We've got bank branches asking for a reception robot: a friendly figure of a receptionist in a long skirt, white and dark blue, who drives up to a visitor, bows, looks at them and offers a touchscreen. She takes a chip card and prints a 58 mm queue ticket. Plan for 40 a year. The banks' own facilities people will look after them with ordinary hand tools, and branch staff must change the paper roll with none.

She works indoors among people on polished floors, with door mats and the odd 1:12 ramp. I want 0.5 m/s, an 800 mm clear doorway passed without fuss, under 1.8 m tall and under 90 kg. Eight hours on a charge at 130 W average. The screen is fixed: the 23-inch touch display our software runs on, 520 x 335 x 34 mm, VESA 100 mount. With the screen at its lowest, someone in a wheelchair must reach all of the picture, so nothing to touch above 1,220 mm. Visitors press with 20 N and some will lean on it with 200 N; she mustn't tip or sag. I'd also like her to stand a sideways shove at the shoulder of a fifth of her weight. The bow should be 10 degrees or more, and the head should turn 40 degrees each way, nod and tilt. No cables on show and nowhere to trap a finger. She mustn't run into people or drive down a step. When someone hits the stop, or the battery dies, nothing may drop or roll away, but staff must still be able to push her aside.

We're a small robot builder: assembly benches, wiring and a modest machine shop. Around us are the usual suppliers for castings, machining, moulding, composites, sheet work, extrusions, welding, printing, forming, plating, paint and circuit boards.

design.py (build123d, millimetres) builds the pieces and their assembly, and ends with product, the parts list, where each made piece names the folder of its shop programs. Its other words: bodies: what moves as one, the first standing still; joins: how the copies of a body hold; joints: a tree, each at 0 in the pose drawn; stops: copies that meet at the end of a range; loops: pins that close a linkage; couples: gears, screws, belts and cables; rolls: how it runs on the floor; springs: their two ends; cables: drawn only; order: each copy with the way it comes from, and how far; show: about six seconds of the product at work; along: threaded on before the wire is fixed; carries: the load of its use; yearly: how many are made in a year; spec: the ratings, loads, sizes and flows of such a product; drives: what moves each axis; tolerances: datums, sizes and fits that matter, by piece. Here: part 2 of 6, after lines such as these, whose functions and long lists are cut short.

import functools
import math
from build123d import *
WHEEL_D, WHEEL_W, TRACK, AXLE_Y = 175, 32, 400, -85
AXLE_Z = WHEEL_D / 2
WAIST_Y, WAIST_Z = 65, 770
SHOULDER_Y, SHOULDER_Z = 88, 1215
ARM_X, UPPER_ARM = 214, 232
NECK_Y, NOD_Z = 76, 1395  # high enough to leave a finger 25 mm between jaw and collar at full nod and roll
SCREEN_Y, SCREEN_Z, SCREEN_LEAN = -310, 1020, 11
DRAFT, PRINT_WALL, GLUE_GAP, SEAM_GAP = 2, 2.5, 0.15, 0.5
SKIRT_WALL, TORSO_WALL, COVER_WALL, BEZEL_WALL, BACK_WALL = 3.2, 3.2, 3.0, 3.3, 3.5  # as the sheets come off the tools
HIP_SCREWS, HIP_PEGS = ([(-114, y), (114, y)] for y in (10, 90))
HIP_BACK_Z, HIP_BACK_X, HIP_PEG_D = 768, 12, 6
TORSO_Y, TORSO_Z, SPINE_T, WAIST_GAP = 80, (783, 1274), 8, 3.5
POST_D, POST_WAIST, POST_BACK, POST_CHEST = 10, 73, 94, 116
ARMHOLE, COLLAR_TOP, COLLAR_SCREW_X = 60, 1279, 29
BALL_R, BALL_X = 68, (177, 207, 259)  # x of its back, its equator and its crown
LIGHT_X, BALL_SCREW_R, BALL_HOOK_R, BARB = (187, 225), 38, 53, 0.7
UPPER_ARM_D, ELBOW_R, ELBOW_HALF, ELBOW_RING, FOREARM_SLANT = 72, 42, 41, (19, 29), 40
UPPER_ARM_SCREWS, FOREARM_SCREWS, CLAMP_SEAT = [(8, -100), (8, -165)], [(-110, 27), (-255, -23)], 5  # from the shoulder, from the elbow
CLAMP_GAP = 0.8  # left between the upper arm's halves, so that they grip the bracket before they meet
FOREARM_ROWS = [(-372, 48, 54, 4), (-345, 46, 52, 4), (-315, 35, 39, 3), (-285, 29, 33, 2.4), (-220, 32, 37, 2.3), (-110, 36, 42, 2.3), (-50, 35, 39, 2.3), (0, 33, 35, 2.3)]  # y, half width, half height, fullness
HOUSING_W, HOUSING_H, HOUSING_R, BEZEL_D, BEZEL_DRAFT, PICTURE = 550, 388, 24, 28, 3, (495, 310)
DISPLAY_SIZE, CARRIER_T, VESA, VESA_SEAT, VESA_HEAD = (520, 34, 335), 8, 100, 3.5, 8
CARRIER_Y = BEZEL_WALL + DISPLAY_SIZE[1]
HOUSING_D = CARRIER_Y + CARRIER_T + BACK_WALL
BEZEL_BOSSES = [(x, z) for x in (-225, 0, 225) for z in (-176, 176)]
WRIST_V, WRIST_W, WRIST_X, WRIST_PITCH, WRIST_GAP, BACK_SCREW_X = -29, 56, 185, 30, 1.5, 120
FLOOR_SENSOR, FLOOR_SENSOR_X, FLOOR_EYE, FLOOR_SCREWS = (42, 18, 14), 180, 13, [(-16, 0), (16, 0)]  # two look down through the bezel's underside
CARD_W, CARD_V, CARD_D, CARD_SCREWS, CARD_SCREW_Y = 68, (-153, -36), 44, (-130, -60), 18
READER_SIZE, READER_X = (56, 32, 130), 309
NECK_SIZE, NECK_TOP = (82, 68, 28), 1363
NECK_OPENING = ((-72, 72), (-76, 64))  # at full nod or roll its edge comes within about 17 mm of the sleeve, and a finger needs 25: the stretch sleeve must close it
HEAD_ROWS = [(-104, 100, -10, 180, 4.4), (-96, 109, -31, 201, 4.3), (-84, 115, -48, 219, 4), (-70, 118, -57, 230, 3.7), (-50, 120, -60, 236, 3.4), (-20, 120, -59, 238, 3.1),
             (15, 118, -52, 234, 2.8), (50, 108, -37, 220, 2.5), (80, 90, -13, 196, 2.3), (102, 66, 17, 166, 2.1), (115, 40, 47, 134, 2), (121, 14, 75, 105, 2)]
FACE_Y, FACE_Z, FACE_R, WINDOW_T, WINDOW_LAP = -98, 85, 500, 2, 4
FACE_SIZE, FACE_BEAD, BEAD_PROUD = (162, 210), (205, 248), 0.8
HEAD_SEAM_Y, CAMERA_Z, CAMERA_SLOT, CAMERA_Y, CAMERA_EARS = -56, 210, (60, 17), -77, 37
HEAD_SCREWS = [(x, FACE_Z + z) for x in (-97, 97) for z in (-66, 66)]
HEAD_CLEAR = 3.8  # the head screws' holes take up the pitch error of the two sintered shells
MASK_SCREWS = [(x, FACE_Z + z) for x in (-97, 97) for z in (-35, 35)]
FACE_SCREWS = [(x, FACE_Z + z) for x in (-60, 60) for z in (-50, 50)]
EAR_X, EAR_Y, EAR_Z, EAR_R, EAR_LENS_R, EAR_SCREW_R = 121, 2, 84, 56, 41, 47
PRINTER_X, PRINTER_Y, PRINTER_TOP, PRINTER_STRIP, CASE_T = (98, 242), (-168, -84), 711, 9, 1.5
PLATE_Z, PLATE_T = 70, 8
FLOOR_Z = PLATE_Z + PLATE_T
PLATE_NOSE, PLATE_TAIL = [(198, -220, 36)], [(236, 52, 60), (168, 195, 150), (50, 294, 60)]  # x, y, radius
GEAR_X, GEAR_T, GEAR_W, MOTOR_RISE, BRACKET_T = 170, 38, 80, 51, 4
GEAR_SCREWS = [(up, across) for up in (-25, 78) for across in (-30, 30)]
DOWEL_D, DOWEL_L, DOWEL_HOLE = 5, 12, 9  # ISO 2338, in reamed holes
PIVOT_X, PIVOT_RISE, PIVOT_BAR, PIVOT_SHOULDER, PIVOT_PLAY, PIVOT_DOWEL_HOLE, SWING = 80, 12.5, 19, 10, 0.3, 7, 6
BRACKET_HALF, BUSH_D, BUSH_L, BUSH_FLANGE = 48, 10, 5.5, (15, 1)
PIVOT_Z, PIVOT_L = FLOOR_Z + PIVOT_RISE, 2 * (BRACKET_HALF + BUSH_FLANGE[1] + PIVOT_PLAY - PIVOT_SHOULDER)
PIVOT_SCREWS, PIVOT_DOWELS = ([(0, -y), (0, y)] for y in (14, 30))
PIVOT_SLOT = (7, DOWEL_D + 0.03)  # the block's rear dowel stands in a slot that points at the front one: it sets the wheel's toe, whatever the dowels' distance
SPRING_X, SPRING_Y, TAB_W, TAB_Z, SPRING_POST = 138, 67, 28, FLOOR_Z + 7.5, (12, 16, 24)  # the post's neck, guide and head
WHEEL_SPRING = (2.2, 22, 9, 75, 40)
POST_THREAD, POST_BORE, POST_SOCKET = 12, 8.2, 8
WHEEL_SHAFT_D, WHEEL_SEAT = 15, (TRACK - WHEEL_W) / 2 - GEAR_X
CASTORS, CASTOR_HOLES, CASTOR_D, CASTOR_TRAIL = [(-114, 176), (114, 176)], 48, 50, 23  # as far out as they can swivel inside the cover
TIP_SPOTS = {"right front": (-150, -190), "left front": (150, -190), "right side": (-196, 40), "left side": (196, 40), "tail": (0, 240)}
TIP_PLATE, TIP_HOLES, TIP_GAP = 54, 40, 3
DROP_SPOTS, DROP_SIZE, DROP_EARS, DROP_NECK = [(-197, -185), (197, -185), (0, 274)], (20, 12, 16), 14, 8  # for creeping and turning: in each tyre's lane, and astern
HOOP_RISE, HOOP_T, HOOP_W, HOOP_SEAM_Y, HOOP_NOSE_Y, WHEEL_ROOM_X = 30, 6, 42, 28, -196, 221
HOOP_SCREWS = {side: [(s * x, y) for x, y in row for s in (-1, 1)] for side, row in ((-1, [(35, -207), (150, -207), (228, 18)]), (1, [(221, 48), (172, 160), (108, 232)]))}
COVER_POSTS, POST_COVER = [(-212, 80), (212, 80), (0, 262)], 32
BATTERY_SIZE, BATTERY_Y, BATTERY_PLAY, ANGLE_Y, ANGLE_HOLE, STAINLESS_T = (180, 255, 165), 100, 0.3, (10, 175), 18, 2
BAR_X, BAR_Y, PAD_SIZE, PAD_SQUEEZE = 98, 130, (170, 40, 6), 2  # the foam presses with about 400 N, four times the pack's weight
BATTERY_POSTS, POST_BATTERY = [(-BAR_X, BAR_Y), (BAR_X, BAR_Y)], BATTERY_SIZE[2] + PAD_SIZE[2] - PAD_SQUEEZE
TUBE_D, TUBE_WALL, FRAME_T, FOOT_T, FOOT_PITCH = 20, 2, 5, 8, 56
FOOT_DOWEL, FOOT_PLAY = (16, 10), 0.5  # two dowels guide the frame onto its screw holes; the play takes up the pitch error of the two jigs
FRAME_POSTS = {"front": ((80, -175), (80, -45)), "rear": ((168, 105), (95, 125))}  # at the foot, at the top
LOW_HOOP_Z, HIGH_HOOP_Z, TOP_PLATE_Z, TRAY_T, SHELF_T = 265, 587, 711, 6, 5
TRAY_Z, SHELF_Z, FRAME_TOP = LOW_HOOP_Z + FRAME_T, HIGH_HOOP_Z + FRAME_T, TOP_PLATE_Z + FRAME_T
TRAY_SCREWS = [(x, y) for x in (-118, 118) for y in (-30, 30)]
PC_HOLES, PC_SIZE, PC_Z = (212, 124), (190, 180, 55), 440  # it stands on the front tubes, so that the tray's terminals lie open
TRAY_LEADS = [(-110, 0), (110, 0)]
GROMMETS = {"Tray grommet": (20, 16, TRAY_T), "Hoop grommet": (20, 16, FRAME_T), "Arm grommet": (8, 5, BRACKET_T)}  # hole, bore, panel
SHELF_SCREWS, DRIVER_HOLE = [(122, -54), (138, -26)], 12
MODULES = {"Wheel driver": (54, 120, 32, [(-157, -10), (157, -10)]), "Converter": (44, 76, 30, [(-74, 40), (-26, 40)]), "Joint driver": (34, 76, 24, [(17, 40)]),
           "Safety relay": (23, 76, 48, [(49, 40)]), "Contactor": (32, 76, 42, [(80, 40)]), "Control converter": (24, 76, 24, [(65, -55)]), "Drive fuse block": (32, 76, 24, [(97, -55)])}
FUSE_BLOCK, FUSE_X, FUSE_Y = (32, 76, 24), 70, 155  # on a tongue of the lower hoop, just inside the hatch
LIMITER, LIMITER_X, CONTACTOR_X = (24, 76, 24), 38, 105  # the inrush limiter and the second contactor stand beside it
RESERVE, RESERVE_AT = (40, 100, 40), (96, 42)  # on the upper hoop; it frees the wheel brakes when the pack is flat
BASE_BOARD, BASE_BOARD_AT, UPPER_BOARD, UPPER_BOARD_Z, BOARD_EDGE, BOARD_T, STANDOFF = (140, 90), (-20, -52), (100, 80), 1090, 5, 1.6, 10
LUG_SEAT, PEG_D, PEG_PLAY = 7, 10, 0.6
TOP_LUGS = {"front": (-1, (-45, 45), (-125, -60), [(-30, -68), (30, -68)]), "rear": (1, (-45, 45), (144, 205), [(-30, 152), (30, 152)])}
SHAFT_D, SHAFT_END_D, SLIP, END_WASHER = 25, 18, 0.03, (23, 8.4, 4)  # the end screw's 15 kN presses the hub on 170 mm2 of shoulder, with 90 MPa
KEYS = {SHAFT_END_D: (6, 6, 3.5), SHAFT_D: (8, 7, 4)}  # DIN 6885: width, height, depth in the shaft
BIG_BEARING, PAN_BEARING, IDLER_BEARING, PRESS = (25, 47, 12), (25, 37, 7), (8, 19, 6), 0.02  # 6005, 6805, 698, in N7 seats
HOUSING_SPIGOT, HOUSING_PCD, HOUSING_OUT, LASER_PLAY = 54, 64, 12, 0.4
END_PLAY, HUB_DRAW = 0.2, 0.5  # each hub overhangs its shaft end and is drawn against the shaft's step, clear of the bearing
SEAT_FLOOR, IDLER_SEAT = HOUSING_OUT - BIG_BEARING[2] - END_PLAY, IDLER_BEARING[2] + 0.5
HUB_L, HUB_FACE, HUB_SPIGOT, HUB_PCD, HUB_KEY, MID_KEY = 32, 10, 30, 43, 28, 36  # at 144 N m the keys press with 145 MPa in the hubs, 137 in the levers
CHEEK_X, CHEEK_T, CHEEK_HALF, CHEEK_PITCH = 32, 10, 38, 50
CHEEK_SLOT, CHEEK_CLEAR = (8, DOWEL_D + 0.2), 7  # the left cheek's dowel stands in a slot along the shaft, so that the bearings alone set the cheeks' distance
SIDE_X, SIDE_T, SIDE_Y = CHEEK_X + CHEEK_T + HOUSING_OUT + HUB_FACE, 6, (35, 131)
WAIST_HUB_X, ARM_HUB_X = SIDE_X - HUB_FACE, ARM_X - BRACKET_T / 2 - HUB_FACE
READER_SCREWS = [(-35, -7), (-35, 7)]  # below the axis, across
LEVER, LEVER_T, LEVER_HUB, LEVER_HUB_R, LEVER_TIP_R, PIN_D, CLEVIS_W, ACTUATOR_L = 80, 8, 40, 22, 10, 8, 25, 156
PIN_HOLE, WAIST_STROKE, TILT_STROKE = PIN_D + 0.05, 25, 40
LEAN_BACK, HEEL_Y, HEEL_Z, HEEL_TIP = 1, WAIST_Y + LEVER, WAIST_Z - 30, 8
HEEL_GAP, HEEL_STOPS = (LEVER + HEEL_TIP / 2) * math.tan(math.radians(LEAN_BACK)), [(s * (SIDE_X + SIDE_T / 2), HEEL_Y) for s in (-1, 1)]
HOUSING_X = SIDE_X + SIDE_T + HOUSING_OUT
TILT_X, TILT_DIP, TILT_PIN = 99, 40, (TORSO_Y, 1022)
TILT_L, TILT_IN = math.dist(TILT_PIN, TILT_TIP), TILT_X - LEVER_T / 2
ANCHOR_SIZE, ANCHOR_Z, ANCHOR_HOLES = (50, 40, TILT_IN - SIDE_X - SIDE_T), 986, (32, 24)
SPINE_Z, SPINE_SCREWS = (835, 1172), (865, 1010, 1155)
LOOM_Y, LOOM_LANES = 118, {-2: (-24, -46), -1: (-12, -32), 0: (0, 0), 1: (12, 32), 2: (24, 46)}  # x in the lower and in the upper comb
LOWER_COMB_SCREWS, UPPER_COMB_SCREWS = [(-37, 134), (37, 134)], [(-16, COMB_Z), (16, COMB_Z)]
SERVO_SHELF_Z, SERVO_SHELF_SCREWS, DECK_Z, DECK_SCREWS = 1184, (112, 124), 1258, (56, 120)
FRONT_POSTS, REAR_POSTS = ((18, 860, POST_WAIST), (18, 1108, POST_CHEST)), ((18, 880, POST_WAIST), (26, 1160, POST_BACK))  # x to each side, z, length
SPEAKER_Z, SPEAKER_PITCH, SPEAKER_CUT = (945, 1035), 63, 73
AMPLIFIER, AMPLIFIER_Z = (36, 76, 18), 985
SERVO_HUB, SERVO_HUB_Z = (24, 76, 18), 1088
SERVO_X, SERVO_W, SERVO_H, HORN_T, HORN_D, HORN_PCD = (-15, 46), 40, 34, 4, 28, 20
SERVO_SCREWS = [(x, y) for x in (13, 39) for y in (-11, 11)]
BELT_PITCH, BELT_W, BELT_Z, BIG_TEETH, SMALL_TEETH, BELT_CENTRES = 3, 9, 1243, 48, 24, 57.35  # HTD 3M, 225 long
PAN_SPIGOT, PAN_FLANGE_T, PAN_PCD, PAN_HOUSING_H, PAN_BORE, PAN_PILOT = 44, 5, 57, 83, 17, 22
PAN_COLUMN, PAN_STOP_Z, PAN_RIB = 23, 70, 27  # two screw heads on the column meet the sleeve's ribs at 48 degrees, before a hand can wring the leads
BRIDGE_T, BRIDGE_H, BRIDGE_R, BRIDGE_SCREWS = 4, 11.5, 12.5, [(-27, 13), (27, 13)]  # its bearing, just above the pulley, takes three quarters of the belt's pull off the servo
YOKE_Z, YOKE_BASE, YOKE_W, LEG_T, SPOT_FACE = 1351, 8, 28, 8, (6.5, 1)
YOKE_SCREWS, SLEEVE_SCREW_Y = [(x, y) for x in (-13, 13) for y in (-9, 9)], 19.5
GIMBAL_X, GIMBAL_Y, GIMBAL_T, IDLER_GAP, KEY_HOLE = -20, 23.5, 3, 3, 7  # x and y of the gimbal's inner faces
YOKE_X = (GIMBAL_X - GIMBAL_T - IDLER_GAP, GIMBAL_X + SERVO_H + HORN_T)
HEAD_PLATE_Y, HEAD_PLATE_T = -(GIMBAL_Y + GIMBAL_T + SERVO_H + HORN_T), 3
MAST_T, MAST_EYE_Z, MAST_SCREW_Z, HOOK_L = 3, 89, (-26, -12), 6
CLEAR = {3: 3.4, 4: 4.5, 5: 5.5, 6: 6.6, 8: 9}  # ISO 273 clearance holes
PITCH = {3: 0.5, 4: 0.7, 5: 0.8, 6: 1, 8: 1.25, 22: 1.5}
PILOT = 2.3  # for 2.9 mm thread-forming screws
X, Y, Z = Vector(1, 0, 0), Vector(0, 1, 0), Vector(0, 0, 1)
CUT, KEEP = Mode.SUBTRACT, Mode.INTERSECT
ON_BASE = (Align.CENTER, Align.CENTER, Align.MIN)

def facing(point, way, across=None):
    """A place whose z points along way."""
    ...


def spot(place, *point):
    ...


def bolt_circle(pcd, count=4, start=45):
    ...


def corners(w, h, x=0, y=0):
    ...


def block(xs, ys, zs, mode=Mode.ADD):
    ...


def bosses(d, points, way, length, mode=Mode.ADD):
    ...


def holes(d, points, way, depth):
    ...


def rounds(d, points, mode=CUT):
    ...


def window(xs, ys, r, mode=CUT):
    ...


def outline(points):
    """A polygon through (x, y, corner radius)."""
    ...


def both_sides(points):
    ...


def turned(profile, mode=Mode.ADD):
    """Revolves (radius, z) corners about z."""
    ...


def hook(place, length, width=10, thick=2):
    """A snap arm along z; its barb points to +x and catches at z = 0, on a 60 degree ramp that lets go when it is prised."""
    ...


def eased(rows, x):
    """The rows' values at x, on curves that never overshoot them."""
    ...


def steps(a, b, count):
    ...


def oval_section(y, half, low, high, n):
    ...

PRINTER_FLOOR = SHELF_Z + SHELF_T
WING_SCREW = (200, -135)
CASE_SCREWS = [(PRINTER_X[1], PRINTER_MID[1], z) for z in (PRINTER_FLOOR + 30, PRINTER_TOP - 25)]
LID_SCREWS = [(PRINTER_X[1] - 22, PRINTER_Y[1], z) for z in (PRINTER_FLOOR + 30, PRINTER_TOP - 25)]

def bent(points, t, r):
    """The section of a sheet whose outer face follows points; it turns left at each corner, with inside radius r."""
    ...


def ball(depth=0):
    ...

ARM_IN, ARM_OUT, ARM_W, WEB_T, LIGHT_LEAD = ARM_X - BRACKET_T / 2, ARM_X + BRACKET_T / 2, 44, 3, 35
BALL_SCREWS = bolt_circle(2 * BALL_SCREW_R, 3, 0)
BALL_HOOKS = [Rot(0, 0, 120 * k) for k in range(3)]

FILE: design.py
def make_shoulder_back():
    start = BALL_X[0]
    with BuildPart() as back:
        add(ball())
        add(ball(PRINT_WALL), mode=CUT)
        block((-80, 80), (-80, 80), (start, LIGHT_X[0]), KEEP)
        holes(60, [(0, 0, start)], Z, 10)
        bosses(8, [(x, y, start + 1) for x, y in BALL_SCREWS], Z, ARM_IN - start - 1)
        holes(PILOT, [(x, y, ARM_IN) for x, y in BALL_SCREWS], -Z, 12)
    return back.part


def make_shoulder_light_ring():
    with BuildPart() as room:
        add(ball(PRINT_WALL))
        block((-80, 80), (-80, 80), (ARM_OUT, ARM_OUT + WEB_T), CUT)
    with BuildPart() as ring:
        add(ball())
        add(room.part, mode=CUT)
        block((-80, 80), (-80, 80), (LIGHT_X[0] + 0.2, LIGHT_X[1]), KEEP)
        holes(53, [(0, 0, ARM_IN)], Z, 10)
        holes(11.5, [(0, y, ARM_IN) for y in (-LIGHT_LEAD, LIGHT_LEAD)], Z, 10)
        holes(CLEAR[3], [(x, y, ARM_IN) for x, y in BALL_SCREWS], Z, 10)
        block((-80, -40), (-ARM_W / 2 - 2, ARM_W / 2 + 2), (LIGHT_X[0], ARM_OUT), CUT)  # bracket and leads
        with Locations(*[turn * Pos(BALL_HOOK_R - 2.3, 0, ARM_OUT) for turn in BALL_HOOKS]):
            Box(5, 10.6, 10, mode=CUT)
    return ring.part


def make_shoulder_cap():
    with BuildPart() as hooks:
        for turn in BALL_HOOKS:
            hook(turn * Pos(BALL_HOOK_R, 0, ARM_OUT - 0.1), 40)
        add(ball(1), mode=KEEP)
    with BuildPart() as cap:
        add(ball())
        add(ball(PRINT_WALL), mode=CUT)
        block((-80, 80), (-80, 80), (LIGHT_X[1], 280), KEEP)
        add(hooks.part)
    return cap.part


def make_upper_arm_cover(side, hand):
    """About the point where the shoulder axis meets the bracket; screws from behind clamp the two halves on its edges."""
    r, screws = UPPER_ARM_D / 2, [(x, 0, z) for x, z in UPPER_ARM_SCREWS]
    flank = [(r - 4, -40), (r - 4, -76), (r - 1, -79), (r, -84), (r - 1.5, -UPPER_ARM + 10)]
    with BuildPart() as room:
        turned([(0, -40), *[(a - PRINT_WALL, z - (0 < k < 4)) for k, (a, z) in enumerate(flank)], (0, flank[-1][1])])
        for x, _, z in screws:
            block((-5, x + 6), (-r, r), (z - 6, z + 6), CUT)
    with BuildPart() as cover:
        turned([(0, -40), *flank, (0, flank[-1][1])])
        add(room.part, mode=CUT)
        block((-60, 60), (CLAMP_GAP / 2 * side, 60 * side), (-UPPER_ARM + (20 if side > 0 else 38.5), 0), KEEP)
        block((-BRACKET_T / 2 - 0.2, BRACKET_T / 2 + 0.2), (-ARM_W / 2, ARM_W / 2), (-UPPER_ARM, 0), CUT)
        block((-10, 0), (3 - ARM_W / 2, ARM_W / 2 - 3), (-UPPER_ARM, 0), CUT)  # the tube and its welds
        add(facing((-ARM_X, 0, 0), X) * ball(-0.6), mode=CUT)
        holes(2 * ELBOW_R + 1, [(-60, 0, -UPPER_ARM)], X, 120)
        if side < 0:
            holes(PILOT, screws, -Y, 15)
        else:
            holes(CLEAR[3], screws, Y, 10)
            holes(7, [(x, CLAMP_SEAT, z) for x, _, z in screws], Y, 50)
        if hand < 0:
            mirror(about=Plane.YZ, mode=Mode.REPLACE)
    return cover.part


SCREEN = Pos(0, SCREEN_Y, SCREEN_Z) * Rot(-SCREEN_LEAN, 0, 0)  # x across the face, y into it, z up it
ELBOW = Pos(0, SHOULDER_Y, SHOULDER_Z - UPPER_ARM)


@functools.cache
def forearm_body(depth):
    sections = []
    for y in steps(FOREARM_ROWS[0][0], 0, 24):
        wide, high, n = eased(FOREARM_ROWS, y)
        wall = depth * math.hypot(1, eased(FOREARM_ROWS, y + 1)[1] - high)
        sections.append(Face(oval_section(y, wide - wall, wall - high, high - wall, n)))
    with BuildPart() as solid:
        Cylinder(ELBOW_R - depth, 2 * (ELBOW_HALF - depth), rotation=(0, 90, 0))
        fillet(solid.edges().filter_by(GeomType.CIRCLE), 6 - depth)
        loft(sections)
    return solid.part


def make_forearm_cover(half, hand):
    """About the elbow's middle; the wrist flares against the screen's back."""
    screws = [(0, y, z) for y, z in FOREARM_SCREWS]
    with BuildPart() as room:
        add(forearm_body(PRINT_WALL))
        holes(11, [(half * BRACKET_T / 2, y, z) for y, z in FOREARM_SCREWS], X * half, 50)  # bosses that stand on the bracket
    with BuildPart() as cover:
        add(forearm_body(0))
        with Locations(ELBOW.inverse() * SCREEN):
            block((-100, 100), (-50, HOUSING_D + WRIST_GAP), (-200, 200), CUT)
        add(room.part, mode=CUT)
        block((SEAM_GAP / 2 * half, 60 * half), (-400, 60), (-70, 70), KEEP)
        holes(58, [(0, 0, 20)], Z, 40)  # bracket, tube and leads
        if half < 0:
            holes(CLEAR[3], screws, -X, 10)
            holes(7, [(-CLAMP_SEAT, y, z) for y, z in FOREARM_SCREWS], -X, 50)
        else:
            holes(PILOT, screws, X, 15)
            with BuildSketch(Plane.YZ.offset(ELBOW_HALF - 1)):  # seat of the elbow ring
                Circle(ELBOW_RING[1] + 0.2)
                Circle(ELBOW_RING[0] - 0.2, mode=CUT)
            extrude(amount=2, mode=CUT)
        if hand < 0:
            mirror(about=Plane.YZ, mode=Mode.REPLACE)
        add(cover.part, rotation=(FOREARM_SLANT, 0, 0), mode=Mode.REPLACE)  # as it lies in the sintering chamber
    return cover.part


def make_elbow_ring():
    with BuildPart() as ring:
        with BuildSketch():
            Circle(ELBOW_RING[1])
            Circle(ELBOW_RING[0], mode=CUT)
        extrude(amount=4)
        fillet(ring.edges().group_by(Axis.Z)[-1], 2)
    return ring.part


# ================================================================ screen housing
def tray_body(side, depth=0, past=0):
    """The bezel's (-1) or the back's (1) solid, depth under its outer face, run on past the seam."""
    taper, edge, height = (BEZEL_DRAFT, 7, BEZEL_D) if side < 0 else (8, 8, HOUSING_D - BEZEL_D)
    grow = past * math.tan(math.radians(taper)) - depth / math.cos(math.radians(taper))
    with BuildPart() as solid:
        with BuildSketch(Plane((0, BEZEL_D - side * past, 0), X, Y * side)):
            RectangleRounded(HOUSING_W + 2 * grow, HOUSING_H + 2 * grow, HOUSING_R + grow)
        extrude(amount=height + past - depth, taper=taper)
        fillet(solid.faces().sort_by(Axis.Y)[0 if side < 0 else -1].edges(), edge - depth)
    return solid.part


def housing_openings(side):
    with BuildSketch(Plane.XZ) as sketch:
        if side < 0:
            RectangleRounded(*PICTURE, 2.5)
        else:  # wrists and leads
            for hand in (-1, 1):
                window((hand * (WRIST_X - 12), hand * (ARM_OUT + 3)), (WRIST_V - WRIST_W / 2 - 3, WRIST_V + WRIST_W / 2 + 12), 4, Mode.ADD)
    return sketch.sketch


BEZEL_SLOPE = math.tan(math.radians(BEZEL_DRAFT))
*CARD_PLACES, CARD_LEAD = [facing((HOUSING_W / 2 - (BEZEL_D - CARD_SCREW_Y) * BEZEL_SLOPE, CARD_SCREW_Y, v), (-1, BEZEL_SLOPE, 0)) for v in (*CARD_SCREWS, sum(CARD_SCREWS) / 2)]
FLOOR_PLACES = [facing((x, CARD_SCREW_Y, (BEZEL_D - CARD_SCREW_Y) * BEZEL_SLOPE - HOUSING_H / 2), (0, BEZEL_SLOPE, 1)) for x in (-FLOOR_SENSOR_X, FLOOR_SENSOR_X)]
BEZEL_HOLES = [*[(CLEAR[3], place) for place in CARD_PLACES], (12, CARD_LEAD),
               *[(FLOOR_EYE + 1, place) for place in FLOOR_PLACES], *[(CLEAR[3], place * Pos(*p)) for place in FLOOR_PLACES for p in FLOOR_SCREWS]]


def make_screen_bezel():
    with BuildPart() as bezel:
        add(tray_body(-1, 0, -SEAM_GAP / 2))
        add(tray_body(-1, BEZEL_WALL, 1), mode=CUT)
        extrude(housing_openings(-1), 10, both=True, mode=CUT)
        for d, place in BEZEL_HOLES:
            with Locations(place):
                Cylinder(d / 2, 12, mode=CUT)
    return bezel.part


BACK_SCREWS = [(-BACK_SCREW_X, WRIST_V), (BACK_SCREW_X, WRIST_V)]


def make_screen_back():
    with BuildPart() as back:
        add(tray_body(1, 0, -SEAM_GAP / 2))
        add(tray_body(1, BACK_WALL, 1), mode=CUT)
        extrude(housing_openings(1), 60, dir=Y, mode=CUT)
        holes(CLEAR[4], [(x, HOUSING_D, z) for x, z in BEZEL_BOSSES + BACK_SCREWS], -Y, 5)
    return back.part


def make_bezel_boss():
    height = HOUSING_D - BEZEL_WALL - BACK_WALL
    with BuildPart() as boss:
        with BuildSketch():
            RectangleRounded(14, 40, 3)  # the face that is bonded
        extrude(amount=3)
        bosses(11, [(0, 0, 0)], Z, height)
        holes(5, [(0, 0, height)], -Z, 10)  # M4 insert
    return boss.part


def make_card_case():
    x0, x1 = HOUSING_W / 2 - 4, HOUSING_W / 2 + CARD_W
    w, d, _ = READER_SIZE
    with BuildPart() as case:
        with BuildSketch(Plane.XZ.offset(-2)):
            add(outline([(x0, CARD_V[0], 0), (x1, CARD_V[0], 14), (x1, CARD_V[1], 3), (x0, CARD_V[1], 0)]))
        extrude(amount=2 - CARD_D)
        fillet(case.faces().sort_by(Axis.Y)[0].edges().sort_by(Axis.X)[1:], 2)
        add(tray_body(-1, -0.1), mode=CUT)
        block((0, HOUSING_W / 2 + 0.3), (BEZEL_D - 0.3, HOUSING_D), (-HOUSING_H, 0), CUT)
        block((READER_X - w / 2 - 0.3, READER_X + w / 2 + 0.3), (CARD_D - 4.6 - d, CARD_D - 4), (CARD_V[0] + 6, 0), CUT)
        with Locations(*CARD_PLACES):
            Cylinder(2, 18, mode=CUT)  # M3 inserts
        holes(CLEAR[3], [(READER_X, CARD_D, v) for v in CARD_SCREWS], -Y, 5)
        holes(12, [CARD_LEAD.position - X * 4], X, 15)  # lead
    return case.part


# ================================================================ neck sleeve and head, about the crossing of the nod and roll axes
def make_neck_sleeve():
    w, d, r = NECK_SIZE
    seat = YOKE_Z - NOD_Z
    with BuildPart() as sleeve:
        with BuildSketch(Plane.XY.offset(COLLAR_TOP + 1 - NOD_Z)):
            RectangleRounded(w, d, r)
            RectangleRounded(w - 2 * PRINT_WALL, d - 2 * PRINT_WALL, r - PRINT_WALL, mode=CUT)
        extrude(amount=NECK_TOP - COLLAR_TOP - 1)
        with BuildSketch(Plane.XY.offset(seat)):
            RectangleRounded(w - 2, d - 2, r - 1)
            rounds(CLEAR[3], [(0, -SLEEVE_SCREW_Y), (0, SLEEVE_SCREW_Y)])
        extrude(amount=WEB_T)
        with BuildSketch(Plane.XY.offset(seat)):  # ribs that end the pan
            for turn in (-PAN_RIB, PAN_RIB):
                Rectangle(2 * w, 5, rotation=turn)
            RectangleRounded(w - 2, d - 2, r - 1, mode=KEEP)
            Circle(PAN_COLUMN + 1, mode=CUT)
        extrude(amount=DECK_Z + PAN_STOP_Z - 6 - YOKE_Z)
        block((YOKE_X[0] - LEG_T - 0.6, YOKE_X[1] + LEG_T + 0.6), (-YOKE_W / 2 - 0.6, YOKE_W / 2 + 0.6), (seat - 1, seat + WEB_T), CUT)
    return sleeve.part


def behind_face(depth, mode):
    """All that lies more than depth behind the curved face."""
    with Locations(Location((0, FACE_Y + FACE_R, FACE_Z), (0, 90, 0))):
        Cylinder(FACE_R - depth, 400, mode=mode)


@functools.cache
def head_body(depth=0):
    run = [0]
    for a, b in zip(HEAD_ROWS, HEAD_ROWS[1:]):
        run.append(run[-1] + math.hypot(b[0] - a[0], b[3] - a[3]))
    rows = [(s, *row) for s, row in zip(run, HEAD_ROWS)]
    sections = []
    for s in steps(0, run[-1], 24):
        y, half, low, high, n = eased(rows, s)
        sections.append(oval_section(y - depth * max(y, 0) / HEAD_ROWS[-1][0], half - depth, low + 1.2 * depth, high - 1.2 * depth, n))
    return Solid.make_loft(sections)


def face_outline(w, h, r):
    """Four bowed sides with round corners, about the face's middle."""
    x, z = w / 2 - 0.028 * h, h / 2 - 0.08 * w
    with BuildSketch() as sketch:
        with BuildLine():
            for s in (-1, 1):
                ThreePointArc((s * x, -z), (s * w / 2, 0), (s * x, z))
                ThreePointArc((-x, s * z), (0, s * h / 2), (x, s * z))
        make_face()
        fillet(sketch.vertices(), r)
    return sketch.sketch


FACE_PLANE = Plane((0, HEAD_SEAM_Y, FACE_Z), X, -Y)


def pane_outline(grow=0):
    return face_outline(FACE_SIZE[0] + 2 * grow, FACE_SIZE[1] + 2 * grow, 26 + grow)


def neck_opening():
    with BuildSketch(Plane.XY.offset(-5)) as sketch:
        window(*NECK_OPENING, 40, Mode.ADD)
    return sketch.sketch


def bead_outline(play=0):
    w = 5 + 2 * play
    with BuildSketch() as sketch:
        add(face_outline(FACE_BEAD[0] + w, FACE_BEAD[1] + w, 47 + w / 2))
        add(face_outline(FACE_BEAD[0] - w, FACE_BEAD[1] - w, 47 - w / 2), mode=CUT)
        window((play - CAMERA_EARS, CAMERA_EARS - play), (100, 140), 1)
    return sketch.sketch


def make_face_bead(play=0):
    """The raised bead round the face, broken at the camera; with play, its seat."""
    with BuildPart() as bead:
        extrude(FACE_PLANE * bead_outline(play), 60, dir=-Y)
        behind_face(-BEAD_PROUD, KEEP)
        behind_face(WINDOW_T - BEAD_PROUD + play / 4, CUT)
    return bead.part


def make_head_front():
    plate = HEAD_PLATE_Y - HEAD_PLATE_T
    ears = [(x, CAMERA_Y + 9, CAMERA_Z) for x in (-CAMERA_EARS, CAMERA_EARS)]
    with BuildPart() as room:
        add(head_body(PRINT_WALL))
        behind_face(WINDOW_T + 2, KEEP)
        holes(10, [(x, HEAD_SEAM_Y + 1, z) for x, z in HEAD_SCREWS], -Y, 60)
        holes(10, [(x, plate, z) for x, z in MASK_SCREWS], -Y, 60)
        holes(7, ears, -Y, 30)
        block((-CAMERA_EARS, CAMERA_EARS), (-100, CAMERA_Y + 2), (CAMERA_Z - 11, CAMERA_Z + 11), CUT)
    with BuildPart() as rebate:
        extrude(FACE_PLANE * pane_outline(0.4), 60, dir=-Y)
        behind_face(WINDOW_T + 0.1, CUT)
    with BuildPart() as shell:
        add(head_body())
        block((-150, 150), (-120, HEAD_SEAM_Y), (-80, 260), KEEP)
        behind_face(0, KEEP)
        for hollow in (room.part, rebate.part, make_face_bead(0.4)):
            add(hollow, mode=CUT)
        extrude(FACE_PLANE.offset(22) * pane_outline(-WINDOW_LAP), 40, dir=-Y, mode=CUT)
        for y, less in ((CAMERA_Y, -0.4), (CAMERA_Y + 3, 4)):
            with BuildSketch(Plane((0, y, CAMERA_Z), X, -Y)):
                SlotOverall(CAMERA_SLOT[0] - less, CAMERA_SLOT[1] - less)
            extrude(amount=20, mode=CUT)
        extrude(neck_opening(), -80, mode=CUT)
        holes(4, [(x, HEAD_SEAM_Y, z) for x, z in HEAD_SCREWS] + [(x, plate, z) for x, z in MASK_SCREWS], -Y, 8)  # M3 inserts
        holes(PILOT, ears, -Y, 9)
    return shell.part


EARS = [facing((hand * EAR_X, EAR_Y, EAR_Z), X * hand) for hand in (-1, 1)]
EAR_SCREWS = [(-EAR_SCREW_R, 0), (EAR_SCREW_R, 0)]


def make_head_rear():
    with BuildPart() as room:
        add(head_body(PRINT_WALL))
        bosses(2 * (EAR_R - PRINT_WALL), [(WEB_T - EAR_X, EAR_Y, EAR_Z)], X, 2 * (EAR_X - WEB_T))
        holes(12, [(x, HEAD_SEAM_Y - 5, z) for x, z in HEAD_SCREWS], Y, 200)
    with BuildPart() as shell:
        add(head_body())
        bosses(2 * EAR_R, [(-EAR_X, EAR_Y, EAR_Z)], X, 2 * EAR_X)
        block((-150, 150), (HEAD_SEAM_Y, 150), (-80, 260), KEEP)
        add(room.part, mode=CUT)
        extrude(neck_opening(), -80, mode=CUT)
        block((-NECK_SIZE[0] / 2 - 2, NECK_SIZE[0] / 2 + 2), (HEAD_SEAM_Y - 1, 0), (-80, -5), CUT)  # it slides on past the neck
        holes(HEAD_CLEAR, [(x, HEAD_SEAM_Y, z) for x, z in HEAD_SCREWS], Y, 10)
        holes(7, [(x, HEAD_SEAM_Y + 4, z) for x, z in HEAD_SCREWS], Y, 200)
        with Locations(*[ear * Pos(x, y) for ear in EARS for x, y in EAR_SCREWS]):
            Cylinder(CLEAR[3] / 2, 10, mode=CUT)
        with Locations(*EARS):
            Cylinder(12, 10, mode=CUT)  # lead
    return shell.part


def make_ear_ring():
    with BuildPart() as ring:
        Cylinder(EAR_R, 13, align=ON_BASE)
        fillet(ring.edges().sort_by(Axis.Z)[-1], 9)
        holes(2 * EAR_LENS_R + 0.4, [(0, 0, 10)], Z, 5)
        holes(2 * EAR_LENS_R - 6, [(0, 0, 2)], Z, 10)
        holes(40, [(0, 0, 0)], Z, 3)
        holes(PILOT, [(x, y, 0) for x, y in EAR_SCREWS], Z, 8)
    return ring.part

def make_ear_diffuser():
    with BuildPart() as lens:
        with BuildSketch(Plane.XZ):
            with BuildLine():
                TangentArc((0, 13), (EAR_LENS_R, 4), tangent=(1, 0))
                Polyline((EAR_LENS_R, 4), (EAR_LENS_R, 0), (EAR_LENS_R - 3, 0), (EAR_LENS_R - 3, 3))
                TangentArc((0, 11), (EAR_LENS_R - 3, 3), tangent=(1, 0))
                Line((0, 11), (0, 13))
            make_face()
        revolve(axis=Axis.Z)
    return lens.part


def make_face_window():
    with BuildPart() as pane:
        extrude(FACE_PLANE * pane_outline(), 60, dir=-Y)
        behind_face(0, KEEP)
        behind_face(WINDOW_T, CUT)
    return pane.part


def make_camera_window():
    with BuildPart() as pane:
        with BuildSketch():
            SlotOverall(*CAMERA_SLOT)
            rounds(7, [(0, 0)])  # lens
            rounds(2.5, [(-19, 0), (19, 0)])  # microphones
        extrude(amount=WINDOW_T)
    return pane.part


# ================================================================ tapped holes; all that follows is inside
def level(points, z=0):
    return [(x, y, z) for x, y in points]


def in_edges(places, t):
    """Blind M4 holes in both ends of a cross plate."""
    return [(4, [(hand * SIDE_X, p, t / 2) for p in places], X * -hand, 12, "blind") for hand in (-1, 1)]


def module_screws(length, x=0, y=0):
    return [(x, y - length / 2 + 5), (x, y + length / 2 - 5)]


def board_holes(size, x=0, y=0):
    return [(x + i * (size[0] / 2 - BOARD_EDGE), y + j * (size[1] / 2 - BOARD_EDGE)) for i in ((-1, 0, 1) if size == BASE_BOARD else (-1, 1)) for j in (-1, 1)]


HANDS = (-1, 1)
FEET = [Pos(hand * foot[0], foot[1], FLOOR_Z) * Rot(0, 0, 90 * (which == "rear")) for which, (foot, _) in FRAME_POSTS.items() for hand in HANDS]
FOOT_SCREWS = [tuple(spot(foot, s * FOOT_PITCH / 2, 0))[:2] for foot in FEET for s in (-1, 1)]
PIVOTS = [Pos(hand * PIVOT_X, AXLE_Y, PIVOT_Z) for hand in HANDS]
PIVOT_FEET = [tuple(spot(pivot, *p))[:2] for pivot in PIVOTS for p in PIVOT_SCREWS]
BASE_DOWELS = [tuple(spot(pivot, *p))[:2] for pivot in PIVOTS for p in PIVOT_DOWELS] + [tuple(spot(foot, *FOOT_DOWEL))[:2] for foot in (FEET[0], FEET[-1])]
SPRING_SPOTS = corners(2 * SPRING_X, 2 * SPRING_Y, 0, AXLE_Y)
DROPS = [facing((x, y, PLATE_Z), -Z) for x, y in DROP_SPOTS]
DROP_SCREWS = [tuple(spot(drop, s * DROP_EARS, 0))[:2] for drop in DROPS for s in (-1, 1)]
CASTOR_SCREWS = [p for spots, pitch in ((CASTORS, CASTOR_HOLES), (TIP_SPOTS.values(), TIP_HOLES)) for at in spots for p in corners(pitch, pitch, *at)]
ANGLES = [*[facing((hand * (BATTERY_SIZE[0] / 2 + BATTERY_PLAY), y, FLOOR_Z), Z, X * hand) for hand in HANDS for y in ANGLE_Y],
          *[facing((x, BATTERY_Y + side * (BATTERY_SIZE[1] / 2 + BATTERY_PLAY), FLOOR_Z), Z, Y * side) for side, x in ((-1, 0), (1, -30))]]
ANGLE_FEET = [tuple(spot(angle, ANGLE_HOLE, 0))[:2] for angle in ANGLES]
MODULE_SCREWS = [p for _, length, _, places in MODULES.values() for x, y in places for p in module_screws(length, x, y)]
FUSE_SCREWS = [p for x in (LIMITER_X, FUSE_X, CONTACTOR_X) for p in module_screws(FUSE_BLOCK[1], x, FUSE_Y)]
RESERVE_SCREWS = module_screws(RESERVE[1], *RESERVE_AT)
CHEEK_SCREWS, CHEEK_DOWELS = corners(2 * CHEEK_X + CHEEK_T, CHEEK_PITCH, 0, WAIST_Y), [(hand * (CHEEK_X + CHEEK_T / 2), WAIST_Y) for hand in HANDS]
CHEEK_THREADS, CHEEK_BORES = ([(s * CHEEK_PITCH / 2, FRAME_TOP - WAIST_Z, CHEEK_T / 2) for s in row] for row in ((-1, 1), (0,)))
ANCHOR_SCREWS = corners(*ANCHOR_HOLES, TORSO_Y, ANCHOR_Z)
POST_SCREWS = [(x, z) for out, z, _ in FRONT_POSTS + REAR_POSTS for x in (-out, out)]
SPEAKER_SCREWS = [p for z in SPEAKER_Z for p in corners(SPEAKER_PITCH, SPEAKER_PITCH, 0, z)]
CROSS_SCREWS = [(TORSO_Y, z) for z in SPINE_SCREWS] + [(y, SERVO_SHELF_Z - SPINE_T / 2) for y in SERVO_SHELF_SCREWS] + [(y, DECK_Z - SPINE_T / 2) for y in DECK_SCREWS]
UPPER_BOARD_SCREWS = board_holes(UPPER_BOARD[::-1], TORSO_Y, UPPER_BOARD_Z)
AMPLIFIER_SCREWS = [(TORSO_Y + y, AMPLIFIER_Z) for _, y in module_screws(AMPLIFIER[1])]
SERVO_HUB_SCREWS = [(x, SERVO_HUB_Z) for _, x in module_screws(SERVO_HUB[1])]
MAST_SCREWS = [(YOKE_X[0] - LEG_T / 2, z) for z in MAST_SCREW_Z]
WRIST_SCREWS = corners(2 * WRIST_X, WRIST_PITCH, 0, WRIST_V)
PAN_SERVO_Y, PAN_TOP = NECK_Y + BELT_CENTRES, YOKE_Z - DECK_Z
SHAFT_ENDS = {"Waist shaft": WAIST_HUB_X + HUB_L - HUB_DRAW, "Shoulder shaft": ARM_HUB_X + HUB_L - HUB_DRAW}
MID_KEYS = {"Waist shaft": (LEVER_T - LEVER_HUB) / 2, "Shoulder shaft": -TILT_IN - LEVER_HUB / 2}
POSTS = {"Cover post": POST_COVER, "Battery post": POST_BATTERY, "Waist post": POST_WAIST, "Back post": POST_BACK, "Chest post": POST_CHEST}
SPACERS = {"Long spacer": ARM_HUB_X - HOUSING_X, "Short spacer": ARM_HUB_X - TILT_IN - LEVER_HUB, "Lever spacer": TILT_IN - HOUSING_X}
PULLEY_FACE, PULLEY_FLANGE, PULLEY_HUB = 10.3, 1.2, 7.5
PULLEY_END = PULLEY_FACE / 2 + PULLEY_FLANGE
FACE_BACK = HEAD_PLATE_Y - HEAD_PLATE_T

# piece: [(thread, mouths, way in, depth of thread, "blind")]
TAPPED = {
    "Base plate": [(8, level(FOOT_SCREWS), Z, PLATE_T), (6, level(HOOP_SCREWS[-1] + HOOP_SCREWS[1] + CASTOR_SCREWS), Z, PLATE_T), (5, level(ANGLE_FEET), Z, PLATE_T),
                   (3, level(DROP_SCREWS), Z, PLATE_T)],
    "Pivot block": [(6, level(PIVOT_SCREWS, -PIVOT_RISE), Z, 11, "blind"), *[(6, [(0, s * PIVOT_L / 2, 0)], Y * -s, 13, "blind") for s in (-1, 1)]],
    "Spring post": [(6, [(0, 0, 0)], Z, POST_THREAD + 0.5)],
    "Computer strap": [(4, [(s * PC_HOLES[0] / 2, 0, 0) for s in HANDS], Z, FRAME_T)],
    "Upper hoop": [(5, level(SHELF_SCREWS), Z, FRAME_T), (4, level(RESERVE_SCREWS), Z, FRAME_T)],
    "Lower hoop": [(4, level(TRAY_SCREWS + FUSE_SCREWS), Z, FRAME_T)],
    "Top plate": [(4, level(HIP_SCREWS + LOWER_COMB_SCREWS), Z, FRAME_T), (5, level(TOP_LUGS["front"][3] + TOP_LUGS["rear"][3] + HEEL_STOPS), Z, FRAME_T)],
    "Electronics tray": [(4, level(MODULE_SCREWS), Z, TRAY_T), (3, level(board_holes(BASE_BOARD, *BASE_BOARD_AT)), Z, TRAY_T)],
    "Waist cheek": [(6, CHEEK_THREADS, Y, 14, "blind"), (3, [(y, up, 0) for up, y in READER_SCREWS], Z, CHEEK_T)],
    "Hub": [(5, level(bolt_circle(HUB_PCD), 2), Z, HUB_FACE - 2)],
    "Waist lever": [(6, [(0, LEVER_HUB_R + 0.5, LEVER_HUB / 2)], -Y, LEVER_HUB_R - SHAFT_D / 2 + 2)],
    "Side plate": [(3, level(UPPER_BOARD_SCREWS + [(SHOULDER_Y + y, SHOULDER_Z + up) for up, y in READER_SCREWS]), Z, SIDE_T), (4, level(AMPLIFIER_SCREWS), Z, SIDE_T)],
    "Spine plate": [*in_edges(SPINE_SCREWS, SPINE_T), (3, level(SPEAKER_SCREWS), Z, SPINE_T), (4, level(UPPER_COMB_SCREWS + SERVO_HUB_SCREWS), Z, SPINE_T)],
    "Servo shelf": in_edges(SERVO_SHELF_SCREWS, SPINE_T),
    "Neck deck": [*in_edges(DECK_SCREWS, SPINE_T), (4, [(x, NECK_Y + y, 0) for x, y in bolt_circle(PAN_PCD)] + [(x, PAN_SERVO_Y - y, 0) for x, y in BRIDGE_SCREWS], Z, SPINE_T)],
    "Screen carrier": [(6, level(WRIST_SCREWS), Z, CARRIER_T), (4, level(BACK_SCREWS), Z, CARRIER_T)],
    "Pan housing": [(3, [(s * COLLAR_SCREW_X, 0, 0) for s in HANDS], Z, PAN_FLANGE_T), *[(4, [(0, s * PAN_COLUMN, PAN_STOP_Z)], Y * -s, 7) for s in (-1, 1)]],
    "Pan shaft": [(3, level(YOKE_SCREWS + [(0, -SLEEVE_SCREW_Y), (0, SLEEVE_SCREW_Y)], PAN_TOP), -Z, 6)],
    **{name: [(8, [(0, 0, s * end)], Z * -s, 17, "blind") for s in HANDS] for name, end in SHAFT_ENDS.items()},
    **{name: [(4, [(0, 0, 0)], Z, 11, "blind"), (4, [(0, 0, length)], -Z, 11, "blind")] for name, length in POSTS.items()},
    "Yoke": [(3, [(x, YOKE_W / 2, z) for x, z in MAST_SCREWS], -Y, 7, "blind")],
    "Gimbal": [(4, [(0, GIMBAL_Y + GIMBAL_T, 0)], -Y, GIMBAL_T)],
    "Spring anchor": [(4, [(0, 0, 0)], Z, 11, "blind")],
    # bought units
    "Wheel gearhead": [(6, level(GEAR_SCREWS), -Z, 14)],
    "Wheel axle": [(6, [(0, 0, WHEEL_SEAT + WHEEL_W - 0.5)], -Z, 17)],
    "Ticket printer": [(3, [(x - CASE_T, y, z) for x, y, z in CASE_SCREWS], -X, 7), (3, [(x, y - CASE_T, z) for x, y, z in LID_SCREWS], -Y, 7), (6, [(*WING_SCREW, PRINTER_FLOOR)], Z, 12)],
    "Touch display": [(4, [(x, CARRIER_Y, z) for x, z in corners(VESA, VESA)], -Y, 10)],  # VESA 100
    "Card reader": [(3, [(READER_X, CARD_D - 4, v) for v in CARD_SCREWS], -Y, 8)],
    "Floor sensor": [(3, level(FLOOR_SCREWS), Z, 7)],
    "Face display": [(3, [(x, FACE_BACK, z) for x, z in FACE_SCREWS], -Y, 6.5)],
    "Servo case": [(3, level(SERVO_SCREWS), Z, 7), (4, [(0, 0, 0)], Z, 9)],
    "Servo horn": [(3, level(bolt_circle(HORN_PCD), SERVO_H), Z, HORN_T)],
    "Pan pulley": [(4, [(PAN_BEARING[0] / 2 - 0.5, 0, 0)], X, 11)],
    "Servo pulley": [(4, [(3.4, 0, -PULLEY_END - PULLEY_HUB / 2)], X, 4.6)],
    "Encoder ring": [(4, [(0, SHAFT_D / 2 - 0.5, 14)], Y, 7)],
    "Board standoff": [(3, [(0, 0, STANDOFF)], -Z, 6.5)],
    "Hoop standoff": [(6, [(0, 0, HOOP_RISE)], -Z, 12)],
    "Panel nut": [(22, [(0, 0, 0)], Z, 5)],
}


def tap(piece):
    for d, mouths, way, depth, *blind in TAPPED[piece]:
        holes(d, mouths, way, depth)
        if blind:
            holes(d - PITCH[d], mouths, way, depth + 3 * PITCH[d])


# ================================================================ base
def make_base_plate():
    """In steel, so that the centre of mass lies low and far behind the front castors."""
    inner, wheel = GEAR_X - GEAR_T - 3, GEAR_X + 8
    well = [(222, -90, 4), (wheel, -90, 3), (wheel, -43, 3), (inner, -43, 3), (inner, 43, 3), (wheel, 43, 3), (wheel, 90, 3), (236, 90, 8)]  # round wheel and gearhead
    with BuildPart() as plate:
        with BuildSketch():
            add(outline(both_sides([*PLATE_NOSE, *((x, AXLE_Y + y, r) for x, y, r in well), *PLATE_TAIL])))
            rounds(CLEAR[4], BATTERY_POSTS)
            rounds(CLEAR[6], PIVOT_FEET + SPRING_SPOTS)
            rounds(DOWEL_D, BASE_DOWELS)
            rounds(DROP_NECK + LASER_PLAY, DROP_SPOTS)
        extrude(amount=PLATE_T)
        tap("Base plate")
    return plate.part


BRACKET_EYE = (PIVOT_Z - AXLE_Z, PIVOT_X - GEAR_X)


def make_motor_bracket():
    """A swing arm: a web for the gearhead, two legs to the pivot, and on each a tab for a spring. z is the axle, x is up."""
    t, half, sole, spring, (up, eye) = BRACKET_T, BRACKET_HALF, TAB_Z - AXLE_Z, SPRING_X - GEAR_X, BRACKET_EYE
    low, high, web = sole + 2 * t + 1, 68, half - 2 * t - 1
    with BuildPart() as bracket:
        with BuildSketch(Plane.XZ.offset(-half)):
            add(outline([(high, -2 * t, 0), (low, -2 * t, 0), (low, spring - TAB_W, 20), (up - 10, eye + 4, 20), (up - 10, eye - 10, 8), (up + 6, eye - 10, 8)]))
            rounds(BUSH_D, [BRACKET_EYE])
        extrude(amount=t)
        with BuildSketch(Plane.XY.offset(spring)):
            add(bent([(sole, SPRING_Y + TAB_W / 2), (sole, half - t), (low + t, half - t)], t, t))
        extrude(amount=TAB_W / 2, both=True)
        holes(SPRING_POST[0] + 2, [(sole, SPRING_Y, spring)], X, t)
        mirror(about=Plane.XZ)
        with BuildSketch(Plane.YZ.offset(low)):
            add(bent([(half, -2 * t), (half, t), (-half, t), (-half, -2 * t)], t, t))
        extrude(amount=high - low)
        slab((-36, 92), (-web, web), (0, t), 6)
        holes(36 + LASER_PLAY, [(0, 0)], Z, t)  # the gearhead's pilot
        holes(CLEAR[6], GEAR_SCREWS, Z, t)
    return bracket.part


def pivot_slot():
    with BuildSketch(Plane.XY.offset(-PIVOT_RISE)) as sketch:
        with Locations(PIVOT_DOWELS[1]):
            SlotOverall(*PIVOT_SLOT, rotation=90)
    return sketch.sketch


def make_pivot_block():
    with BuildPart() as pivot:
        with Locations((0, 0, -PIVOT_RISE)):
            Box(PIVOT_BAR, PIVOT_L, PIVOT_BAR, align=ON_BASE)
        holes(DOWEL_D, level(PIVOT_DOWELS[:1], -PIVOT_RISE), Z, PIVOT_DOWEL_HOLE)
        extrude(pivot_slot(), PIVOT_DOWEL_HOLE, mode=CUT)
        tap("Pivot block")
    return pivot.part


def make_spring_post():
    """Its head holds the spring down on the tab, and the step above its neck is the wheel's upper stop.
    Its long screw takes seven turns while the spring is still slack, and then draws it down; a key in the socket holds it meanwhile."""
    (neck, guide, head), stop, bore = (d / 2 for d in SPRING_POST), TAB_Z + BRACKET_T - FLOOR_Z, POST_BORE / 2
    seat = stop + WHEEL_SPRING[4]
    top, floor = seat + 4, POST_THREAD - 1
    with BuildPart() as post:
        turned([(0, 0), (neck - 0.5, 0), (neck, 0.5), (neck, stop), (guide, stop), (guide, seat), (head, seat), (head, top),
                (bore, top), (bore, floor + bore * math.tan(math.radians(20))), (0, floor)])
        hexagon(POST_SOCKET, top - POST_SOCKET, top, CUT)
        tap("Spring post")
    return post.part


def make_spring(wire, outside, coils, free, fitted):
    return make_ring(outside, outside - 2 * wire, fitted)


def make_battery_angle():
    with BuildPart() as angle:
        with BuildSketch(Plane.XZ):
            add(bent([(0, 45), (0, 0), (28, 0)], STAINLESS_T, STAINLESS_T))
        extrude(amount=14, both=True)
        holes(CLEAR[5], [(ANGLE_HOLE, 0, 0)], Z, STAINLESS_T)
    return angle.part


def make_battery_bar():
    """With the rear skirt, the rear lower cover, this bar and the rear angle off, the pack slides out backward over the flat plate."""
    with BuildPart() as bar:
        with BuildSketch():
            with Locations((0, BAR_Y)):
                RectangleRounded(2 * BAR_X + 18, PAD_SIZE[1], 6)
            rounds(CLEAR[4], BATTERY_POSTS)
        extrude(amount=PLATE_T)
    return bar.part


def make_post(name, d=POST_D):
    with BuildPart() as post:
        Cylinder(d / 2, POSTS[name], align=ON_BASE)
        chamfer(post.edges().filter_by(GeomType.CIRCLE), 0.5)
        tap(name)
    return post.part


def frame_line(which, hand=1):
    (x0, y0), (x1, y1) = FRAME_POSTS[which]
    return Vector(hand * x0, y0, FLOOR_Z + FOOT_T), Vector(hand * x1, y1, TOP_PLATE_Z)


def make_frame_tube(which):
    foot, top = frame_line(which)
    length, lean = (top - foot).length, Rot(0, Z.get_angle(top - foot), 0)
    with BuildPart() as tube:
        with BuildSketch(Plane.XY.offset(-10)):
            Circle(TUBE_D / 2)
            Circle(TUBE_D / 2 - TUBE_WALL, mode=CUT)
        extrude(amount=length + 20)
        split(bisect_by=Plane(lean))
        split(bisect_by=Plane(Pos(0, 0, length) * lean), keep=Keep.BOTTOM)
    return tube.part


def make_frame_foot():
    with BuildPart() as foot:
        with BuildSketch():
            RectangleRounded(FOOT_PITCH + 24, 34, 6)
            rounds(CLEAR[8], [(-FOOT_PITCH / 2, 0), (0, 0), (FOOT_PITCH / 2, 0)])  # the middle one vents the tube
            rounds(DOWEL_D + FOOT_PLAY, [FOOT_DOWEL])
        extrude(amount=FOOT_T)
    return foot.part


def hoop_outline(z, t, bulge):
    """A plate whose corners are notched to lie against the four leaning tubes."""
    notches = []
    for which in FRAME_POSTS:
        foot, top = frame_line(which)
        lean, p = math.radians(Z.get_angle(top - foot)), foot + (top - foot) * ((z + t / 2 - foot.Z) / (top.Z - foot.Z))
        notches.append((p.X, p.Y, TUBE_D / math.cos(lean) + t * math.tan(lean) + 0.05))
    with BuildSketch() as sketch:
        add(outline(both_sides([(*notches[0][:2], 0), (*bulge, 20), (*notches[1][:2], 0)])))
        for x, y, d in notches:
            rounds(d, [(-x, y), (x, y)])
    return sketch.sketch


def make_lower_hoop():
    with BuildPart() as hoop:
        with BuildSketch():
            add(hoop_outline(LOW_HOOP_Z, FRAME_T, (140, -90)))
            window((LIMITER_X - 15, CONTACTOR_X + 17), (90, FUSE_Y + 42), 6, Mode.ADD)
            window((-103, 103), (-100, 82), 8)
            rounds(28, TRAY_LEADS)
        extrude(amount=FRAME_T)
        tap("Lower hoop")
    return hoop.part


PIN_Y, PIN_Z, LUG_TAB, ACTUATOR_LEAD = WAIST_Y - LEVER, WAIST_Z - ACTUATOR_L, 20, (62, 50)


def make_upper_hoop():
    with BuildPart() as hoop:
        with BuildSketch():
            add(hoop_outline(HIGH_HOOP_Z, FRAME_T, (170, -62)))
            rounds(GROMMETS["Hoop grommet"][0], [ACTUATOR_LEAD])
            window((-32, 32), (LOOM_Y - 18, 160), 12)
            window((-LEVER_T / 2 - 0.2, LEVER_T / 2 + 0.2), (PIN_Y - LUG_TAB / 2 - 0.2, PIN_Y + LUG_TAB / 2 + 0.2), 0.3)
            rounds(DRIVER_HOLE, CHEEK_SCREWS)  # the driver's way to the cheek screws
        extrude(amount=FRAME_T)
        tap("Upper hoop")
    return hoop.part


def make_computer_strap():
    with BuildPart() as strap:
        with BuildSketch():
            RectangleRounded(PC_HOLES[0] + 18, 20, 4)
        extrude(amount=FRAME_T)
        tap("Computer strap")
    return strap.part


def make_actuator_lug():
    seat = SHELF_Z - PIN_Z
    with BuildPart() as lug:
        with BuildSketch():
            add(outline(both_sides([(LUG_TAB / 2, seat - FRAME_T + 1, 0), (LUG_TAB / 2, seat, 0), (22, seat, 0), (22, seat + 4, 0), (7, 10, 8)])))
            rounds(PIN_HOLE, [(0, 0)])
        extrude(amount=LEVER_T)
    return lug.part


def make_top_plate():
    with BuildPart() as plate:
        with BuildSketch():
            add(outline(both_sides([(88, -78, 15), (128, -20, 40), (126, 100, 40), (104, 144, 15), (45, 162, 30)])))
            window((-24, 24), (PIN_Y - 24, PIN_Y + 62), 22)  # the actuator is let down through it
            window((-30, 30), (LOOM_Y - 16, LOOM_Y + 16), 12)
            rounds(CHEEK_CLEAR, CHEEK_SCREWS)
            rounds(DOWEL_D, CHEEK_DOWELS[:1])
            with Locations(CHEEK_DOWELS[1]):
                SlotOverall(*CHEEK_SLOT, mode=CUT)
            rounds(HIP_PEG_D + PEG_PLAY, HIP_PEGS)
        extrude(amount=FRAME_T)
        tap("Top plate")
    return plate.part


def make_electronics_tray():
    with BuildPart() as tray:
        with BuildSketch():
            window((-188, 188), (-106, 88), 6, Mode.ADD)
            rounds(CLEAR[4], TRAY_SCREWS)
            rounds(GROMMETS["Tray grommet"][0], TRAY_LEADS)
        extrude(amount=TRAY_T)  # it spreads the drivers' heat
        tap("Electronics tray")
    return tray.part


def make_board(size):
    with BuildPart() as board:
        with BuildSketch():
            Rectangle(*size)
            rounds(3.2, board_holes(size))
        extrude(amount=BOARD_T)
    return board.part


# ================================================================ waist and shoulder joints, which share bearings, housings and hubs
def housing_holes(x, y, play=LASER_PLAY):
    rounds(HOUSING_SPIGOT + play, [(x, y)])
    rounds(CLEAR[5], [(x + a, y + b) for a, b in bolt_circle(HOUSING_PCD)])


def hub_dowels(x=0, y=0, turn=0):
    return [(x + a, y + b) for a, b in bolt_circle(HUB_PCD, 2, turn)]


def hub_holes(x, y, turn=0):
    rounds(HUB_SPIGOT + LASER_PLAY, [(x, y)])
    rounds(CLEAR[5], [(x + a, y + b) for a, b in bolt_circle(HUB_PCD, start=45 + turn)])
    rounds(DOWEL_D, hub_dowels(x, y, turn))


def cheek_outline(stock=0):
    with BuildSketch() as sketch:
        add(outline(both_sides([(CHEEK_HALF, FRAME_TOP - WAIST_Z - stock, 0), (CHEEK_HALF, CHEEK_HALF, 28)])))
        housing_holes(0, 0, -stock)
    return sketch.sketch


def make_waist_cheek():
    """The housing's pilot is bored from the milled foot, so that both bearings stand at one height."""
    with BuildPart() as cheek:
        extrude(cheek_outline(), CHEEK_T)
        holes(DOWEL_D, CHEEK_BORES, Y, DOWEL_HOLE)
        tap("Waist cheek")
    return cheek.part


def make_bearing_housing():
    spigot, seat, floor = (HOUSING_SPIGOT - SLIP) / 2, (BIG_BEARING[1] - PRESS) / 2, SEAT_FLOOR
    with BuildPart() as housing:
        turned([(20.5, -5), (spigot - 0.5, -5), (spigot, -4.5), (spigot, 0), (39, 0), (39, HOUSING_OUT - 0.5), (38.5, HOUSING_OUT),
                (seat + 0.5, HOUSING_OUT), (seat, HOUSING_OUT - 0.5), (seat, floor), (20.5, floor)])  # seat 47 N7
        holes(CLEAR[5], bolt_circle(HOUSING_PCD), Z, HOUSING_OUT)
    return housing.part


def keyway_top(d):
    _, height, depth = KEYS[d]
    return d / 2 + height - depth + 0.3


def keyway(d, length):
    half = KEYS[d][0] / 2
    block((0, keyway_top(d)), (-half, half), (0, length), CUT)


def make_hub():
    bore, spigot = SHAFT_END_D / 2, HUB_SPIGOT / 2
    with BuildPart() as hub:
        turned([(bore + 0.5, 0), (14, 0), (14, 2), (27, 2), (27, HUB_FACE), (spigot, HUB_FACE), (spigot, HUB_L - 1), (spigot - 1, HUB_L),
                (bore + 0.5, HUB_L), (bore, HUB_L - 0.5), (bore, 0.5)])
        keyway(SHAFT_END_D, HUB_L)
        holes(DOWEL_D, hub_dowels(turn=90), Z, HUB_FACE)
        tap("Hub")
    return hub.part


def shaft_keyways(name):
    """Middle, length, width and floor of each keyway."""
    end = SHAFT_ENDS[name] + HUB_DRAW - HUB_L / 2
    seats = [(-end, HUB_KEY, SHAFT_END_D), (end, HUB_KEY, SHAFT_END_D), (MID_KEYS[name], MID_KEY, SHAFT_D)]
    return [(middle, length, KEYS[d][0], d / 2 - KEYS[d][2]) for middle, length, d in seats]


def make_shaft(name):
    end, r, small = SHAFT_ENDS[name], (SHAFT_D - SLIP) / 2, (SHAFT_END_D - SLIP) / 2
    step = end + HUB_DRAW - HUB_L
    half = [(r, step - 0.3), (r - 0.3, step), (small, step), (small, end - 1), (small - 1, end), (0, end)]
    with BuildPart() as shaft:
        turned([*half, *((a, -z) for a, z in reversed(half))])
        for middle, length, width, floor in shaft_keyways(name):
            with BuildSketch(Plane((floor, 0, middle), Z, X)):
                SlotOverall(length, width)
            extrude(amount=width, mode=CUT)
        tap(name)
    return shaft.part


def make_spacer(name):
    length, bore, r = SPACERS[name], SHAFT_D / 2 + 0.5, SHAFT_D / 2 + 2.5
    with BuildPart() as spacer:
        turned([(bore, 0), (r - 0.5, 0), (r, 0.5), (r, length - 0.5), (r - 0.5, length), (bore, length)])
    return spacer.part


def lever_outline():
    big = LEVER_HUB_R + 2
    lean = math.asin((big - LEVER_TIP_R) / LEVER)
    root, tip = ((r * math.cos(lean), y - r * math.sin(lean)) for r, y in ((big, 0), (LEVER_TIP_R, -LEVER)))
    with BuildSketch() as sketch:
        with BuildLine():
            ThreePointArc(root, (0, big), (-root[0], root[1]))
            Line((-root[0], root[1]), (-tip[0], tip[1]))
            ThreePointArc((-tip[0], tip[1]), (0, -LEVER - LEVER_TIP_R), tip)
            Line(tip, root)
        make_face()
    return sketch.sketch


def make_waist_lever():
    with BuildPart() as lever:
        extrude(lever_outline(), LEVER_T, dir=Z)
        Cylinder(LEVER_HUB_R, LEVER_HUB, align=ON_BASE)
        Hole(SHAFT_D / 2)
        keyway(SHAFT_D, LEVER_HUB)
        holes(PIN_HOLE, [(0, -LEVER)], Z, LEVER_T)
        tap("Waist lever")
    return lever.part


def make_tilt_lug():
    """Seen from the left."""
    (w, h, _), (y, z) = ANCHOR_SIZE, TILT_PIN
    with BuildPart() as lug:
        with BuildSketch():
            with Locations((y, 0)):
                add(outline(both_sides([(w / 2, ANCHOR_Z - h / 2, 3), (w / 2, ANCHOR_Z + h / 2, 6), (7, z + 10, 8)])))
            rounds(PIN_HOLE, [TILT_PIN])
            rounds(CLEAR[6], ANCHOR_SCREWS)
        extrude(amount=LEVER_T)
    return lug.part


def make_tilt_block():
    with BuildPart() as packing:
        Box(*ANCHOR_SIZE, align=ON_BASE)
        holes(CLEAR[6], corners(*ANCHOR_HOLES), Z, ANCHOR_SIZE[2])
    return packing.part

def make_side_plate():
    """Seen from the left: x is the robot's y, y its height."""
    front, rear = SIDE_Y
    heel = [(HEEL_Y + HEEL_TIP, HEEL_Z, 3), (HEEL_Y + HEEL_TIP, HEEL_Z + HEEL_TIP, 6), (WAIST_Y + 42, WAIST_Z + 25, 30)]
    with BuildPart() as plate:
        with BuildSketch():
            add(outline([(front, HEEL_Z, 28), *heel, (rear, 890, 60), (rear, DECK_Z + 3, 6), (front + 10, DECK_Z + 3, 6), (front, 1180, 60)]))
            hub_holes(WAIST_Y, WAIST_Z)
            housing_holes(SHOULDER_Y, SHOULDER_Z)
            rounds(CLEAR[4], CROSS_SCREWS)
            rounds(CLEAR[6], ANCHOR_SCREWS)
            for heights in ((895, 965), (1015, 1075), (1095, 1160)):  # lighter, and ways for the leads
                window((TORSO_Y - 28, TORSO_Y - 9), heights, 9)
                window((TORSO_Y + 9, TORSO_Y + 28), heights, 9)
        extrude(amount=SIDE_T)
        tap("Side plate")
    return plate.part
